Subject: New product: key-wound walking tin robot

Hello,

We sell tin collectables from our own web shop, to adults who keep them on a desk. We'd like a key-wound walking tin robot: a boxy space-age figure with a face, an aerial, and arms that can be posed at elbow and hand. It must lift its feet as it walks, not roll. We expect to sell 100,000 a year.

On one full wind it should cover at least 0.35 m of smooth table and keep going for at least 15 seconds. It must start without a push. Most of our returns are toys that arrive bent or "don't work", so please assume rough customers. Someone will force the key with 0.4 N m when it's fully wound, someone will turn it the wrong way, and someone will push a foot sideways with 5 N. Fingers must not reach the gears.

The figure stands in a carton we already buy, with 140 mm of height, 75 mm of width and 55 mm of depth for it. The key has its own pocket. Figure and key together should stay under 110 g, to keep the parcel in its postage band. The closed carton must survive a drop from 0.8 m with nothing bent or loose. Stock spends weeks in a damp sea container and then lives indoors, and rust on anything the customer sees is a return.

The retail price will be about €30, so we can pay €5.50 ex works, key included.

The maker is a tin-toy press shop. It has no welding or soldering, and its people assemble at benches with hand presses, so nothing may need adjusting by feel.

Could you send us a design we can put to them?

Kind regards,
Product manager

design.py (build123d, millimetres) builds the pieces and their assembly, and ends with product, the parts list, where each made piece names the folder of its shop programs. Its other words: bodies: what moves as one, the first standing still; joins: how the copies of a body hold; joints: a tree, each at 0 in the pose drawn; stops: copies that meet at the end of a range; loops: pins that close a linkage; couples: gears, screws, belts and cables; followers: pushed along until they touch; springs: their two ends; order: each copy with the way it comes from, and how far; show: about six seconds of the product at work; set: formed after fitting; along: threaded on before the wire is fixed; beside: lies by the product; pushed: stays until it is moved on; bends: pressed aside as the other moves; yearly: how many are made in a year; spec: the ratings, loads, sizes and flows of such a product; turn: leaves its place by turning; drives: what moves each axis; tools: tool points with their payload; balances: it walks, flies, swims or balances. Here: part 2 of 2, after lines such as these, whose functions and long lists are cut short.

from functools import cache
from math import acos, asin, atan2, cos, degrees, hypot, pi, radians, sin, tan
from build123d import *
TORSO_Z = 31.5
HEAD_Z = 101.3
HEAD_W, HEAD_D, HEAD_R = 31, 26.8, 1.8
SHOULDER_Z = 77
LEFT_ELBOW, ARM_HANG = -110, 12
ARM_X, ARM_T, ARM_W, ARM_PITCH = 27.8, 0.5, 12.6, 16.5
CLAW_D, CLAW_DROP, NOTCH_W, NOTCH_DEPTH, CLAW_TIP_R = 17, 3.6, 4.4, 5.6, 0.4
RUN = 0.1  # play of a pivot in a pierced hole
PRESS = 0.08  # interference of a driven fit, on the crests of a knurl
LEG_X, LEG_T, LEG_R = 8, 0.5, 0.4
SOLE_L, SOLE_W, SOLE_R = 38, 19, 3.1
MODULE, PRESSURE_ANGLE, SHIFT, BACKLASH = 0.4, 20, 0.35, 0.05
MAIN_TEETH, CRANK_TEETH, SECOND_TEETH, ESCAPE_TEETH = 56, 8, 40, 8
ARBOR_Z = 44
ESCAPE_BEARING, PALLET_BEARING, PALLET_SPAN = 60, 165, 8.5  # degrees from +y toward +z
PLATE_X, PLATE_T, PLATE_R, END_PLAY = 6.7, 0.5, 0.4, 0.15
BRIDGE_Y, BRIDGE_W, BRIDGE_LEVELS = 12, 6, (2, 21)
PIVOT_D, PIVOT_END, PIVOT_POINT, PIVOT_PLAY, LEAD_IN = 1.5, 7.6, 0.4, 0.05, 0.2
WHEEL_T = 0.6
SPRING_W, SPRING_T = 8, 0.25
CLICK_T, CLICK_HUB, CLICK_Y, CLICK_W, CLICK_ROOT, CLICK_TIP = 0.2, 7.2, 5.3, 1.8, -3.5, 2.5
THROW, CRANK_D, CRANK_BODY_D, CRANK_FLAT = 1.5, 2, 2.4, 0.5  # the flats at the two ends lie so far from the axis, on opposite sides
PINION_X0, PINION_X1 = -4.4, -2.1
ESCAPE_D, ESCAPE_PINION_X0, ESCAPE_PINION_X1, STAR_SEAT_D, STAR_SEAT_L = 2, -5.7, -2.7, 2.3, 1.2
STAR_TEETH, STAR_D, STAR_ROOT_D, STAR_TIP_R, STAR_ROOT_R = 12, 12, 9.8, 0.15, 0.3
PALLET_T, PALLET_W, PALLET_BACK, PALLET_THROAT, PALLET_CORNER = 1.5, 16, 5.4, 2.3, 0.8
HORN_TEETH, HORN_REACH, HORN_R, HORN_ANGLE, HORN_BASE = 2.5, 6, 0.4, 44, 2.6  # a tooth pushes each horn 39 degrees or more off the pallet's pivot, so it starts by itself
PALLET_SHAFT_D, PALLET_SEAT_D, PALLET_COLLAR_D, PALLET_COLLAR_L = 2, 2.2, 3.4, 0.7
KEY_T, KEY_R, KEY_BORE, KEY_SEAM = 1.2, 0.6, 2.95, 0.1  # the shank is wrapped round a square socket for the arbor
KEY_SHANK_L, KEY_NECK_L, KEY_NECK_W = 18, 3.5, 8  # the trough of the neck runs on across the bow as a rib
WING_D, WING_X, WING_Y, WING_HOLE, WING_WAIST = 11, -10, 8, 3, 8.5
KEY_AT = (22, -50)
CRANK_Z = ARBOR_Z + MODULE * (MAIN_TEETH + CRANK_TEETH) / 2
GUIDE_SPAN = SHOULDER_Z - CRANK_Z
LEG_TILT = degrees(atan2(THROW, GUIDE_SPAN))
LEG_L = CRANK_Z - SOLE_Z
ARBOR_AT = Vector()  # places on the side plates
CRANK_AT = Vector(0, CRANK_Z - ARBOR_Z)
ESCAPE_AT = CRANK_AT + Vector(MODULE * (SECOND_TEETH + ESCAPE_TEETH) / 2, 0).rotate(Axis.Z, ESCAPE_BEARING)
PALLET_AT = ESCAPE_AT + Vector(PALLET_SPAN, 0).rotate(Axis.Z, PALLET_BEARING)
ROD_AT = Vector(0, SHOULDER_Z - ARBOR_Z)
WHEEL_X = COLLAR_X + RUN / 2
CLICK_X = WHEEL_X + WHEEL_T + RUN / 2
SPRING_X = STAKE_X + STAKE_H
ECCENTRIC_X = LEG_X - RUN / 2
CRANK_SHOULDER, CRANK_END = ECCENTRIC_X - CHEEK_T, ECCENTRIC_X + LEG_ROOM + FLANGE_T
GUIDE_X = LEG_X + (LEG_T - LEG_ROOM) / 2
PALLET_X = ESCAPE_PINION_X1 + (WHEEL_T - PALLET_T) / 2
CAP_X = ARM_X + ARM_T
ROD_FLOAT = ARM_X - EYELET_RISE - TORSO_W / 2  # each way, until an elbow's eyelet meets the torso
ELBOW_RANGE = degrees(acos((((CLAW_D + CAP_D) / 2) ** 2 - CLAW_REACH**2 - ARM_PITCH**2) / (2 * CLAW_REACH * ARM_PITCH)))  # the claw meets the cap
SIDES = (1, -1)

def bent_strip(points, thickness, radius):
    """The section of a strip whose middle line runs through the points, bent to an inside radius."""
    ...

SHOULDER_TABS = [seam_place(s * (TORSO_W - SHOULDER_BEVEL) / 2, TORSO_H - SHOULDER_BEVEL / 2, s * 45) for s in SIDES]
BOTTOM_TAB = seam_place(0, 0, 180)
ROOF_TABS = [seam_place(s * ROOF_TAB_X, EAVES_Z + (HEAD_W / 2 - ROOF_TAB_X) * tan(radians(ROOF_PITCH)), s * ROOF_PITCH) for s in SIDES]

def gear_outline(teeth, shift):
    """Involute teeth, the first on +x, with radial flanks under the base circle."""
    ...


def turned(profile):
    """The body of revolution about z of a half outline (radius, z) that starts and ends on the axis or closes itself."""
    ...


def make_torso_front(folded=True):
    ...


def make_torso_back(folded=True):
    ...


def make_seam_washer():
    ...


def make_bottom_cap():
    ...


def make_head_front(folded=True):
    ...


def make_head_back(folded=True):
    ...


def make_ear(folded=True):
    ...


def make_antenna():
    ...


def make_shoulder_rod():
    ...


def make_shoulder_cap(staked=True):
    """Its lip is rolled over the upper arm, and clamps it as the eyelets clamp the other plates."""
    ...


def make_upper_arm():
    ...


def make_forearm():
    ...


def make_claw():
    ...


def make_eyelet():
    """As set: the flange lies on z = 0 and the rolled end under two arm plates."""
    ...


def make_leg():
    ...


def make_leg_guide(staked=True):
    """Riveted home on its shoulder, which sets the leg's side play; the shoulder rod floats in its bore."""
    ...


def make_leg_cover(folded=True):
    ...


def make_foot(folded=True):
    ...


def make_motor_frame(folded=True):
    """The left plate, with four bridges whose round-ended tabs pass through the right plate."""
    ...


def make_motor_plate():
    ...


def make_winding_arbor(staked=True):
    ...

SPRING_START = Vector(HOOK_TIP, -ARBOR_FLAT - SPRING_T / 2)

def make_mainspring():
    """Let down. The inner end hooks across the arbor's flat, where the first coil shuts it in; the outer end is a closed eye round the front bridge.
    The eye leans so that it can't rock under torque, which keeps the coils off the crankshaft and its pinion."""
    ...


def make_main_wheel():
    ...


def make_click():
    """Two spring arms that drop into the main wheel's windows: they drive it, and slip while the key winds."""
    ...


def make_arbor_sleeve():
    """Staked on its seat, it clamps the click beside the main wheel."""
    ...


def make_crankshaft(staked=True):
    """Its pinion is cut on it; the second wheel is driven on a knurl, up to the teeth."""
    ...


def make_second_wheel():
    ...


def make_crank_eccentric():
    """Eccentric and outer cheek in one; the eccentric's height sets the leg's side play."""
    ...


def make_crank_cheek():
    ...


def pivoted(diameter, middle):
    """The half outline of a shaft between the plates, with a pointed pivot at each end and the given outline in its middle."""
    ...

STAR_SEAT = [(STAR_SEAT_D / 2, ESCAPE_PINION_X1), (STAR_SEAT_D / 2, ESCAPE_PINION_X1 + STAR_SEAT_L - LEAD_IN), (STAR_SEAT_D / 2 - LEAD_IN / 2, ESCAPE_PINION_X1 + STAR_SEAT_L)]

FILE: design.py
PALLET_SEAT = [((PALLET_SEAT_D - RUN) / 2, PALLET_X - 2 * LEAD_IN), (PALLET_SEAT_D / 2, PALLET_X - LEAD_IN), (PALLET_SEAT_D / 2, PALLET_X + PALLET_T),
               (PALLET_COLLAR_D / 2, PALLET_X + PALLET_T), (PALLET_COLLAR_D / 2, PALLET_X + PALLET_T + PALLET_COLLAR_L)]


def make_escape_shaft():
    """Its pinion is cut on it; the star wheel sits on a knurl beside the teeth."""
    with BuildPart() as shaft:
        add(turned(pivoted(ESCAPE_D, STAR_SEAT)))
        with BuildSketch(Plane.XY.offset(ESCAPE_PINION_X0)):
            add(gear_outline(ESCAPE_TEETH, SHIFT))
        extrude(amount=ESCAPE_PINION_X1 - ESCAPE_PINION_X0, dir=(0, 0, 1))
    return shaft.part


def make_star_wheel():
    with BuildPart() as wheel:
        with BuildSketch() as star:
            Polygon(*(Vector((STAR_D, STAR_ROOT_D)[k % 2] / 2, 0).rotate(Axis.Z, k * 180 / STAR_TEETH) for k in range(2 * STAR_TEETH)), align=None)
            fillet([v for v in star.vertices() if hypot(v.X, v.Y) < STAR_ROOT_D / 2 + 0.01], STAR_ROOT_R)
            fillet([v for v in star.vertices() if hypot(v.X, v.Y) > STAR_D / 2 - 0.01], STAR_TIP_R)
            Circle((STAR_SEAT_D - PRESS) / 2, mode=Mode.SUBTRACT)
        extrude(amount=WHEEL_T)
    return wheel.part


def make_pallet():
    """The star wheel, which lies toward -x, throws its two horns out in turn; its inertia sets the pace."""
    bearing = HORN_TEETH * 180 / STAR_TEETH
    point = Vector(-PALLET_SPAN, 0) + Vector(HORN_REACH - HORN_R / sin(radians(HORN_ANGLE / 2)), 0).rotate(Axis.Z, bearing)
    inner, outer = ((-HORN_BASE, point.Y + (-HORN_BASE - point.X) * tan(radians(bearing + s * HORN_ANGLE / 2))) for s in (-1, 1))
    with BuildPart() as pallet:
        with BuildSketch():
            with BuildLine():
                FilletPolyline((-PALLET_THROAT, 0), inner, point, outer, (0, PALLET_W / 2), (PALLET_BACK, PALLET_W / 2), (PALLET_BACK, 0),
                               radius=(HORN_R, HORN_R, PALLET_CORNER, PALLET_CORNER, PALLET_CORNER))
                mirror(about=Plane.XZ)
            make_face()
            Circle((PALLET_SEAT_D - PRESS) / 2, mode=Mode.SUBTRACT)
        extrude(amount=PALLET_T, dir=(0, 0, 1))
    return pallet.part


def make_pallet_shaft():
    return turned(pivoted(PALLET_SHAFT_D, PALLET_SEAT))


# ---------------------------------------------------------------- Key
KEY_BEND, KEY_FLAT, KEY_LEAF = KEY_R + KEY_T / 2, KEY_BORE - 2 * KEY_R, KEY_BORE - KEY_R - KEY_SEAM
KEY_KEEL = Vector(0, -KEY_BEND * 2**0.5)  # corners of the sheet's middle line, from the axis of the lowest bend
KEY_SLOPE = Vector(1, 1).normalized()
KEY_KNEE = KEY_KEEL + KEY_SLOPE * (KEY_FLAT + KEY_BEND * (1 + tan(pi / 8)))
KEY_RIB = KEY_KNEE.X + KEY_BEND * tan(pi / 8)  # half the width of the rib
KEY_BACK, KEY_REACH = -KEY_NECK_L - WING_WAIST, WING_Y + WING_D / 2


def key_wings():
    with BuildSketch() as wings:
        with Locations((WING_X, 0)):
            with GridLocations(0, 2 * WING_Y, 1, 2):
                Circle(WING_D / 2)
        half = [(-KEY_T, KEY_RIB), (-KEY_NECK_L, KEY_NECK_W / 2), (WING_X + WING_D / 2, WING_Y), (KEY_BACK, WING_Y)]
        Polygon(*half, *((x, -y) for x, y in half[::-1]), align=None)
        fillet([v for v in wings.vertices() if abs(v.X - KEY_BACK) < 0.01], KEY_R)
        with Locations((WING_X, 0)):
            with GridLocations(0, 2 * WING_Y, 1, 2):
                Circle(WING_HOLE / 2, mode=Mode.SUBTRACT)
    return wings.sketch


def key_trough(*corners):
    """The section whose middle line rises from the keel through the corners, on both sides."""
    return bent_strip([*((-x, y) for x, y, *_ in corners[::-1]), KEY_KEEL, *corners], KEY_T, KEY_R)


def make_key():
    """One stamping; the whole lower half of the shank carries the torque from the bow."""
    with BuildPart() as key:
        with BuildSketch(Plane.YZ.offset(-KEY_T)):  # bow
            add(key_trough(KEY_KNEE, (KEY_REACH + 1, KEY_KNEE.Y)))
        extrude(amount=WING_D - WING_X, dir=(-1, 0, 0))
        extrude(key_wings(), amount=KEY_BORE, both=True, mode=Mode.INTERSECT)
        with BuildSketch(Plane.YZ):  # neck
            add(key_trough(KEY_KEEL + KEY_SLOPE * (KEY_BEND + KEY_FLAT)))
        extrude(amount=KEY_T, dir=(-1, 0, 0))
        with BuildSketch(Plane.YZ):  # shank
            flank = KEY_KEEL + KEY_SLOPE * (KEY_BORE + KEY_T)
            add(key_trough(flank, flank + KEY_SLOPE.rotate(Axis.Z, 90) * (KEY_BEND + KEY_LEAF)))
        extrude(amount=KEY_SHANK_L, dir=(1, 0, 0))
    return key.part


# ---------------------------------------------------------------- The robot
def across(x, y, z, turn=0):
    """Places a piece whose own z lies along +x."""
    return Pos(x, y, z) * Plane.YZ.location * Rot(0, 0, turn)


def in_motor(place, x=0, turn=0):
    return across(x, place.X, ARBOR_Z + place.Y, turn)


BOTH = (Rot(0, 0, 0), Rot(0, 0, 180))  # left and right, or front and back
TORSO, HEAD = Pos(0, 0, TORSO_Z), Pos(0, 0, HEAD_Z)
LEG = Pos(0, THROW, CRANK_Z) * Rot(LEG_TILT, 0, 0) * Pos(0, 0, -LEG_L)
ELBOW_SET = (LEFT_ELBOW, 0)
SHOULDERS = [side * across(ARM_X, 0, SHOULDER_Z, s * ARM_HANG) for side, s in zip(BOTH, SIDES)]
ELBOWS = [shoulder * Pos(0, -ARM_PITCH, ARM_T) * Rot(0, 0, turn) for shoulder, turn in zip(SHOULDERS, ELBOW_SET)]
WRISTS = [elbow * Pos(0, -ARM_PITCH, ARM_T) for elbow in ELBOWS]
KEY = Pos(*KEY_AT, KEY_R + KEY_T) * Rot(degrees(asin((KEY_R + KEY_T / 2 + KEY_KNEE.Y) / KEY_REACH)), 0, 0)

if __name__ == "__main__":
    washer, ear, guide, cap, eyelet = make_seam_washer(), make_ear(), make_leg_guide(), make_shoulder_cap(), make_eyelet()
    upper_arm, forearm, claw = make_upper_arm(), make_forearm(), make_claw()
    leg, cover, foot, eccentric, cheek = make_leg(), make_leg_cover(), make_foot(), make_crank_eccentric(), make_crank_cheek()
    assembly = Compound(children=[
        TORSO * make_torso_front(),  # Torso front-1
        TORSO * BOTH[1] * make_torso_back(),  # Torso back-1
        TORSO * BOTTOM_TAB * make_bottom_cap(),  # Bottom cap-1
        HEAD * make_head_front(),  # Head front-1
        HEAD * BOTH[1] * make_head_back(),  # Head back-1
        *[HEAD * place * washer for place in ROOF_TABS],  # Seam washer
        *[TORSO * place * washer for place in SHOULDER_TABS],  # Seam washer
        *[side * across(HEAD_W / 2, 0, HEAD_Z, 90) * ear for side in BOTH],  # Ear
        HEAD * make_antenna(),  # Antenna-1
        in_motor(ROD_AT) * make_shoulder_rod(),  # Shoulder rod-1
        *[side * in_motor(ROD_AT, GUIDE_X) * guide for side in BOTH],  # Leg guide
        *[side * in_motor(ROD_AT, CAP_X) * cap for side in BOTH],  # Shoulder cap
        *[place * upper_arm for place in SHOULDERS],  # Upper arm
        *[place * forearm for place in ELBOWS],  # Forearm
        *[place * claw for place in WRISTS],  # Claw
        *[place * Pos(0, 0, ARM_T) * eyelet for place in ELBOWS + WRISTS],  # Eyelet
        *[side * LEG * leg for side in BOTH],  # Leg
        *[side * LEG * cover for side in BOTH],  # Leg cover
        *[side * LEG * Pos(0, 0, LEG_T) * foot for side in BOTH],  # Foot
        in_motor(ARBOR_AT) * make_motor_frame(),  # Motor frame-1
        in_motor(ARBOR_AT, -PLATE_X - PLATE_T / 2) * make_motor_plate(),  # Motor plate-1
        in_motor(ARBOR_AT) * make_winding_arbor(),  # Winding arbor-1
        in_motor(ARBOR_AT, SPRING_X) * make_mainspring(),  # Mainspring-1
        in_motor(ARBOR_AT, WHEEL_X, 180 / MAIN_TEETH) * make_main_wheel(),  # Main wheel-1
        in_motor(ARBOR_AT, CLICK_X) * make_click(),  # Click-1
        in_motor(ARBOR_AT, CLICK_X + CLICK_T) * make_arbor_sleeve(),  # Arbor sleeve-1
        in_motor(CRANK_AT) * make_crankshaft(),  # Crankshaft-1
        in_motor(CRANK_AT, PINION_X0 - WHEEL_T, ESCAPE_BEARING) * make_second_wheel(),  # Second wheel-1
        *[side * in_motor(CRANK_AT, ECCENTRIC_X) * eccentric for side in BOTH],  # Crank eccentric
        *[side * in_motor(CRANK_AT, CRANK_SHOULDER) * cheek for side in BOTH],  # Crank cheek
        in_motor(ESCAPE_AT, 0, ESCAPE_BEARING + 180 / ESCAPE_TEETH) * make_escape_shaft(),  # Escape shaft-1
        in_motor(ESCAPE_AT, ESCAPE_PINION_X1, PALLET_BEARING) * make_star_wheel(),  # Star wheel-1
        in_motor(PALLET_AT) * make_pallet_shaft(),  # Pallet shaft-1
        in_motor(PALLET_AT, PALLET_X, PALLET_BEARING) * make_pallet(),  # Pallet-1
        KEY * make_key(),  # Key-1
    ])


def piece(name, material, finish, **words):
    return {name: {"folder": name.lower().replace(" ", "_"), "material": material, "finish": finish, **words}}


def hinge(name, on, moves, at, **words):
    return {"name": name, "type": "hinge", "on": on, "moves": moves, "at": list(at), "axis": [1, 0, 0], **words}


def put(copies, way=None, travel=0):
    return {"put": [copies] if isinstance(copies, str) else copies, **({"from": list(way), "travel": travel} if way else {})}


def outward(place):
    return tuple(Plane(place).z_dir)


STEEL, WIRE, BRASS, SPRING, ZAMAK = "steel DC01", "cold-heading steel C10C", "brass C260", "spring steel", "zinc"
GREY, RED, BLUE, YELLOW_ZINC = "#86b0be paint", "#cf1820 paint", "#1560a8 paint", "#c9b96a zinc"
LIMBS = (("left", 1, 1), ("right", 2, -1))  # side, number of its copies, sign of x
LEFT, RIGHT, FRONT, UP, DOWN = (1, 0, 0), (-1, 0, 0), (0, -1, 0), (0, 0, 1), (0, 0, -1)
FOOT_LIFT = 4  # its straight tabs clear the sole
STEPS, SWAY = 10, 6
STEP_TURN = -180 * SECOND_TEETH / ESCAPE_TEETH  # the escape wheel, which paces the train, turns so far in one step

product = {
    "name": "Wind-up walking tin robot",
    "yearly": 100000,
    "pieces": {
        **piece("Torso front", STEEL, GREY, set=True), **piece("Torso back", STEEL, GREY, set=True),
        **piece("Head front", STEEL, GREY, set=True), **piece("Head back", STEEL, GREY, set=True),
        **piece("Seam washer", STEEL, "tin"), **piece("Bottom cap", STEEL, RED), **piece("Ear", STEEL, RED, set=True),
        **piece("Antenna", "stainless spring steel", "steel", flexible=True),
        **piece("Shoulder rod", WIRE, "nickel"), **piece("Shoulder cap", BRASS, "brass", set=True), **piece("Leg guide", BRASS, "brass", set=True),
        **piece("Upper arm", STEEL, BLUE), **piece("Forearm", STEEL, BLUE), **piece("Claw", STEEL, BLUE),
        "Eyelet": {"bought": "tubular rivet DIN 7340 B 2.5 x 0.3 x 3, brass", "material": "brass", "finish": "brass", "grams": 0.08, "set": True},
        **piece("Leg", STEEL, YELLOW_ZINC), **piece("Leg cover", STEEL, GREY, set=True), **piece("Foot", STEEL, RED, set=True),
        **piece("Motor frame", STEEL, "zinc steel", set=True), **piece("Motor plate", STEEL, "zinc steel"),
        **piece("Winding arbor", WIRE, "zinc steel", set=True), **piece("Mainspring", SPRING, "blackened steel", flexible=True),
        **piece("Main wheel", BRASS, "brass"), **piece("Click", SPRING, "blackened steel", flexible=True), **piece("Arbor sleeve", BRASS, "brass"),
        **piece("Crankshaft", WIRE, "steel", set=True), **piece("Second wheel", BRASS, "brass"),
        **piece("Crank eccentric", ZAMAK, "zinc"), **piece("Crank cheek", STEEL, "zinc steel"),
        **piece("Escape shaft", WIRE, "steel"), **piece("Star wheel", BRASS, "brass"),
        **piece("Pallet shaft", WIRE, "steel"), **piece("Pallet", STEEL, "zinc steel"),
        **piece("Key", STEEL, YELLOW_ZINC),
    },
    "bodies": {
        "torso": ["Torso back-1"],
        "crankshaft": ["Crankshaft-1", "Second wheel-1", "Crank eccentric-1", "Crank eccentric-2", "Crank cheek-1", "Crank cheek-2"],
        "main wheel": ["Main wheel-1"],
        "arbor": ["Winding arbor-1", "Click-1", "Arbor sleeve-1"],
        "escape wheel": ["Escape shaft-1", "Star wheel-1"],
        "pallet": ["Pallet shaft-1", "Pallet-1"],
        "shoulder rod": ["Shoulder rod-1", "Shoulder cap-1", "Shoulder cap-2"],
        **{f"{side} leg": [f"Leg-{n}", f"Leg cover-{n}", f"Foot-{n}"] for side, n, s in LIMBS},
        **{f"{side} upper arm": [f"Upper arm-{n}"] for side, n, s in LIMBS},
        **{f"{side} forearm": [f"Forearm-{n}", f"Eyelet-{n}"] for side, n, s in LIMBS},
        **{f"{side} claw": [f"Claw-{n}", f"Eyelet-{n + 2}"] for side, n, s in LIMBS},
    },
    "joins": [  # sheet pieces that are staked are held by folded or spread tabs
        *([f"Head {half}-1", f"Seam washer-{n}", "stake"] for half in ("front", "back") for n in (1, 2)),
        *([f"Torso {half}-1", over, "stake"] for half in ("front", "back") for over in ("Seam washer-3", "Seam washer-4", "Bottom cap-1")),
        *([f"Ear-{n}", f"Head {half}-1", "stake"] for half in ("front", "back") for n in (1, 2)),
        ["Leg guide-1", "Motor frame-1", "stake"], ["Leg guide-2", "Motor plate-1", "stake"],
        *([f"Shoulder cap-{n}", "Shoulder rod-1", "press"] for n in (1, 2)),
        *([f"{skin}-{n}", f"Leg-{n}", "stake"] for skin in ("Leg cover", "Foot") for n in (1, 2)),
        *([f"Eyelet-{n}", f"Forearm-{n}", "stake"] for n in (1, 2)),  # an eyelet clamps both its plates, and may turn with either
        *([f"Eyelet-{n + 2}", f"Claw-{n}", "stake"] for n in (1, 2)),
        *(["Antenna-1", f"Head {half}-1", "snap"] for half in ("front", "back")),  # its hooks spring into the seam, and notches in the ears hold its legs upright
        ["Motor frame-1", "Motor plate-1", "stake"],
        ["Winding arbor-1", "Arbor sleeve-1", "stake"],
        ["Second wheel-1", "Crankshaft-1", "press"], *(["Crankshaft-1", f"Crank eccentric-{n}", "stake"] for n in (1, 2)),
        ["Star wheel-1", "Escape shaft-1", "press"], ["Pallet-1", "Pallet shaft-1", "press"],
    ],
    "joints": [
        hinge("crank", "torso", "crankshaft", (0, 0, CRANK_Z)),
        hinge("main wheel", "torso", "main wheel", (WHEEL_X, 0, ARBOR_Z)),
        hinge("wind", "main wheel", "arbor", (WHEEL_X, 0, ARBOR_Z), holds_by=["Click-1", "Main wheel-1"]),  # one way only, and 4 turns ahead of the train at most
        hinge("escape", "torso", "escape wheel", (0, ESCAPE_AT.X, ARBOR_Z + ESCAPE_AT.Y)),
        hinge("pallet", "torso", "pallet", (0, PALLET_AT.X, ARBOR_Z + PALLET_AT.Y), range=[-7, 7]),
        *(hinge(f"{side} leg", "crankshaft", f"{side} leg", (s * LEG_X, s * THROW, CRANK_Z)) for side, n, s in LIMBS),
        hinge("arm swing", "torso", "shoulder rod", (0, 0, SHOULDER_Z), type="turn-slide", range={"slide": [-ROD_FLOAT, ROD_FLOAT], "turn": [-180, 180]}, holds_by="hand"),
        *(hinge(f"{side} shoulder", "shoulder rod", f"{side} upper arm", (s * ARM_X, 0, SHOULDER_Z), holds_by=[f"Shoulder cap-{n}", f"Upper arm-{n}"]) for side, n, s in LIMBS),
        *(hinge(f"{side} elbow", f"{side} upper arm", f"{side} forearm", ELBOWS[n - 1].position, range=[end * ELBOW_RANGE - ELBOW_SET[n - 1] for end in (-1, 1)],
                holds_by=[f"Eyelet-{n}", f"Upper arm-{n}"]) for side, n, s in LIMBS),
        *(hinge(f"{side} wrist", f"{side} forearm", f"{side} claw", WRISTS[n - 1].position, holds_by=[f"Eyelet-{n + 2}", f"Forearm-{n}"]) for side, n, s in LIMBS),
    ],
    "stops": [
        *({"joint": f"{side} elbow", "at": end * ELBOW_RANGE - ELBOW_SET[n - 1], "between": [f"Claw-{n}", f"Shoulder cap-{n}"]} for side, n, s in LIMBS for end in SIDES),
        *({"joint": "arm swing.slide", "at": -s * ROD_FLOAT, "between": [f"Eyelet-{n}", "Torso back-1"]} for side, n, s in LIMBS),
    ],
    "loops": [{"between": [f"{side} leg", "torso"], "type": "slot", "at": [s * LEG_X, 0, SHOULDER_Z], "axis": [1, 0, 0], "along": [0, -s * THROW, GUIDE_SPAN]} for side, n, s in LIMBS],
    "couples": [  # listed from the escape wheel, which sets the pace; the power flows the other way, from the main wheel
        {"follows": "crank", "drive": "escape", "ratio": -ESCAPE_TEETH / SECOND_TEETH, "between": ["Second wheel-1", "Escape shaft-1"]},
        {"follows": "main wheel", "drive": "crank", "ratio": -CRANK_TEETH / MAIN_TEETH, "between": ["Main wheel-1", "Crankshaft-1"]},
    ],
    "followers": [{"joint": "pallet", "between": ["Pallet-1", "Star wheel-1"], "pushed": True}],
    "bends": [["Click-1", "Main wheel-1"]],
    "springs": [{"copy": "Mainspring-1", "from": ["torso", [SPRING_X + SPRING_W / 2, -BRIDGE_Y - PLATE_T / 2, ARBOR_Z + BRIDGE_LEVELS[0] + BRIDGE_W / 2]],
                 "to": ["arbor", [SPRING_X + SPRING_W / 2, SPRING_START.X, ARBOR_Z + SPRING_START.Y]]}],
    "order": [
        {"group": "barrel", "steps": [put("Winding arbor-1"), *(put(f"{name}-1", LEFT, 14) for name in ("Main wheel", "Click", "Arbor sleeve", "Mainspring"))]},
        {"group": "crank", "steps": [put("Crankshaft-1"), put("Second wheel-1", RIGHT, 8)]},
        {"group": "escape", "steps": [put("Escape shaft-1"), put("Star wheel-1", LEFT, 12)]},
        {"group": "pallet", "steps": [put("Pallet shaft-1"), put("Pallet-1", RIGHT, 12)]},
        *({"group": f"{side} leg", "steps": [  # the foot comes in from the side, round the cover, and then down on the sole
            put(f"Leg-{n}"), put(f"Leg cover-{n}", (s, 0, 0), 15),
            {"put": [f"Foot-{n}"], "path": [list(Vector(outward(BOTH[n - 1] * LEG)) * FOOT_LIFT), [s * SOLE_W, 0, 0]]}]} for side, n, s in LIMBS),
        {"group": "motor", "steps": [  # the frame lies in a nest that holds bridges and shafts upright; pivots, teeth, pallet and cranks get a drop of oil
            put("Motor frame-1"), put("@barrel", RIGHT, 22), put("@pallet", RIGHT, 22), put("@escape", RIGHT, 22), put("@crank", RIGHT, 25), put("Motor plate-1", RIGHT, 16),
            *(step for side, n, s in LIMBS for step in (
                put(f"Crank cheek-{n}", (s, 0, 0), 6), put(f"@{side} leg", (s, 0, 0), 40), put(f"Crank eccentric-{n}", (s, 0, 0), 8), put(f"Leg guide-{n}", (s, 0, 0), 8))),
            put("Shoulder rod-1", RIGHT, 45)]},
        {"group": "head", "steps": [
            put("Head back-1"), put("Head front-1", FRONT, 10), *(put(f"Seam washer-{n}", outward(ROOF_TABS[n - 1]), 6) for n in (1, 2)),
            put("Antenna-1", UP, 20), put("Ear-1", LEFT, 6), put("Ear-2", RIGHT, 6)]},
        *({"group": f"{side} arm", "steps": [
            put(f"Upper arm-{n}"), put(f"Forearm-{n}", (s, 0, 0), 5), put(f"Eyelet-{n}", (s, 0, 0), 5), put(f"Claw-{n}", (s, 0, 0), 5),
            put(f"Eyelet-{n + 2}", (s, 0, 0), 5), put(f"Shoulder cap-{n}", (s, 0, 0), 5)]} for side, n, s in LIMBS),
        put("Torso back-1"), put("@motor", FRONT, 45), put("@head", FRONT, 35), put("Torso front-1", FRONT, 25),
        *(put(f"Seam washer-{n + 2}", outward(SHOULDER_TABS[n - 1]), 6) for n in (1, 2)), put("Bottom cap-1", DOWN, 8),
        put("@left arm", LEFT, 8), put("@right arm", RIGHT, 8), put("Key-1", UP, 10),
    ],
    "show": [
        {"move": {"right shoulder": -60}, "seconds": 0.4},
        {"move": {"wind": 720}, "seconds": 1.2},
        {"move": {"right shoulder": 0}, "seconds": 0.4},
        *({"move": {"escape": STEP_TURN * k, "arm swing.turn": SWAY * (-1) ** k, "arm swing.slide": ROD_FLOAT / 2 * k / STEPS}, "seconds": 0.4, "steady": True} for k in range(1, STEPS + 1)),
        {"move": {"arm swing.turn": 0, "left shoulder": -70, "right shoulder": -70, "left elbow": 60, "right elbow": -40, "left wrist": -30, "right wrist": -30}, "seconds": 1},
    ],
    # Clockwork only, with no cables or boards. Each turn of the key adds 21 N mm at the mainspring and 2.3 at the crank, which needs 2.3: a full wind of 4 turns gives 42 steps, 0.43 m in about 18 s
    # The spring is the motor, and reaches the main wheel through arbor and click; it is rated at two turns, and its peak is at the full wind
    "drives": [{"joint": "main wheel", "by": ["Mainspring-1", "Main wheel-1"], "rated": 0.042, "peak": 0.084, "speed": 85}],
    "tools": [{"on": f"Claw-{n}", "at": list((WRISTS[n - 1] * Pos(0, -CLAW_DROP - CLAW_D / 2)).position), "payload_kg": 0} for n in (1, 2)],  # the claws carry nothing
    "beside": ["Key-1"],
    "balances": True,  # it walks, standing on one sole and its prongs at a time
    "spec": {"grams": 85, "size": [None, None, 127]},
}
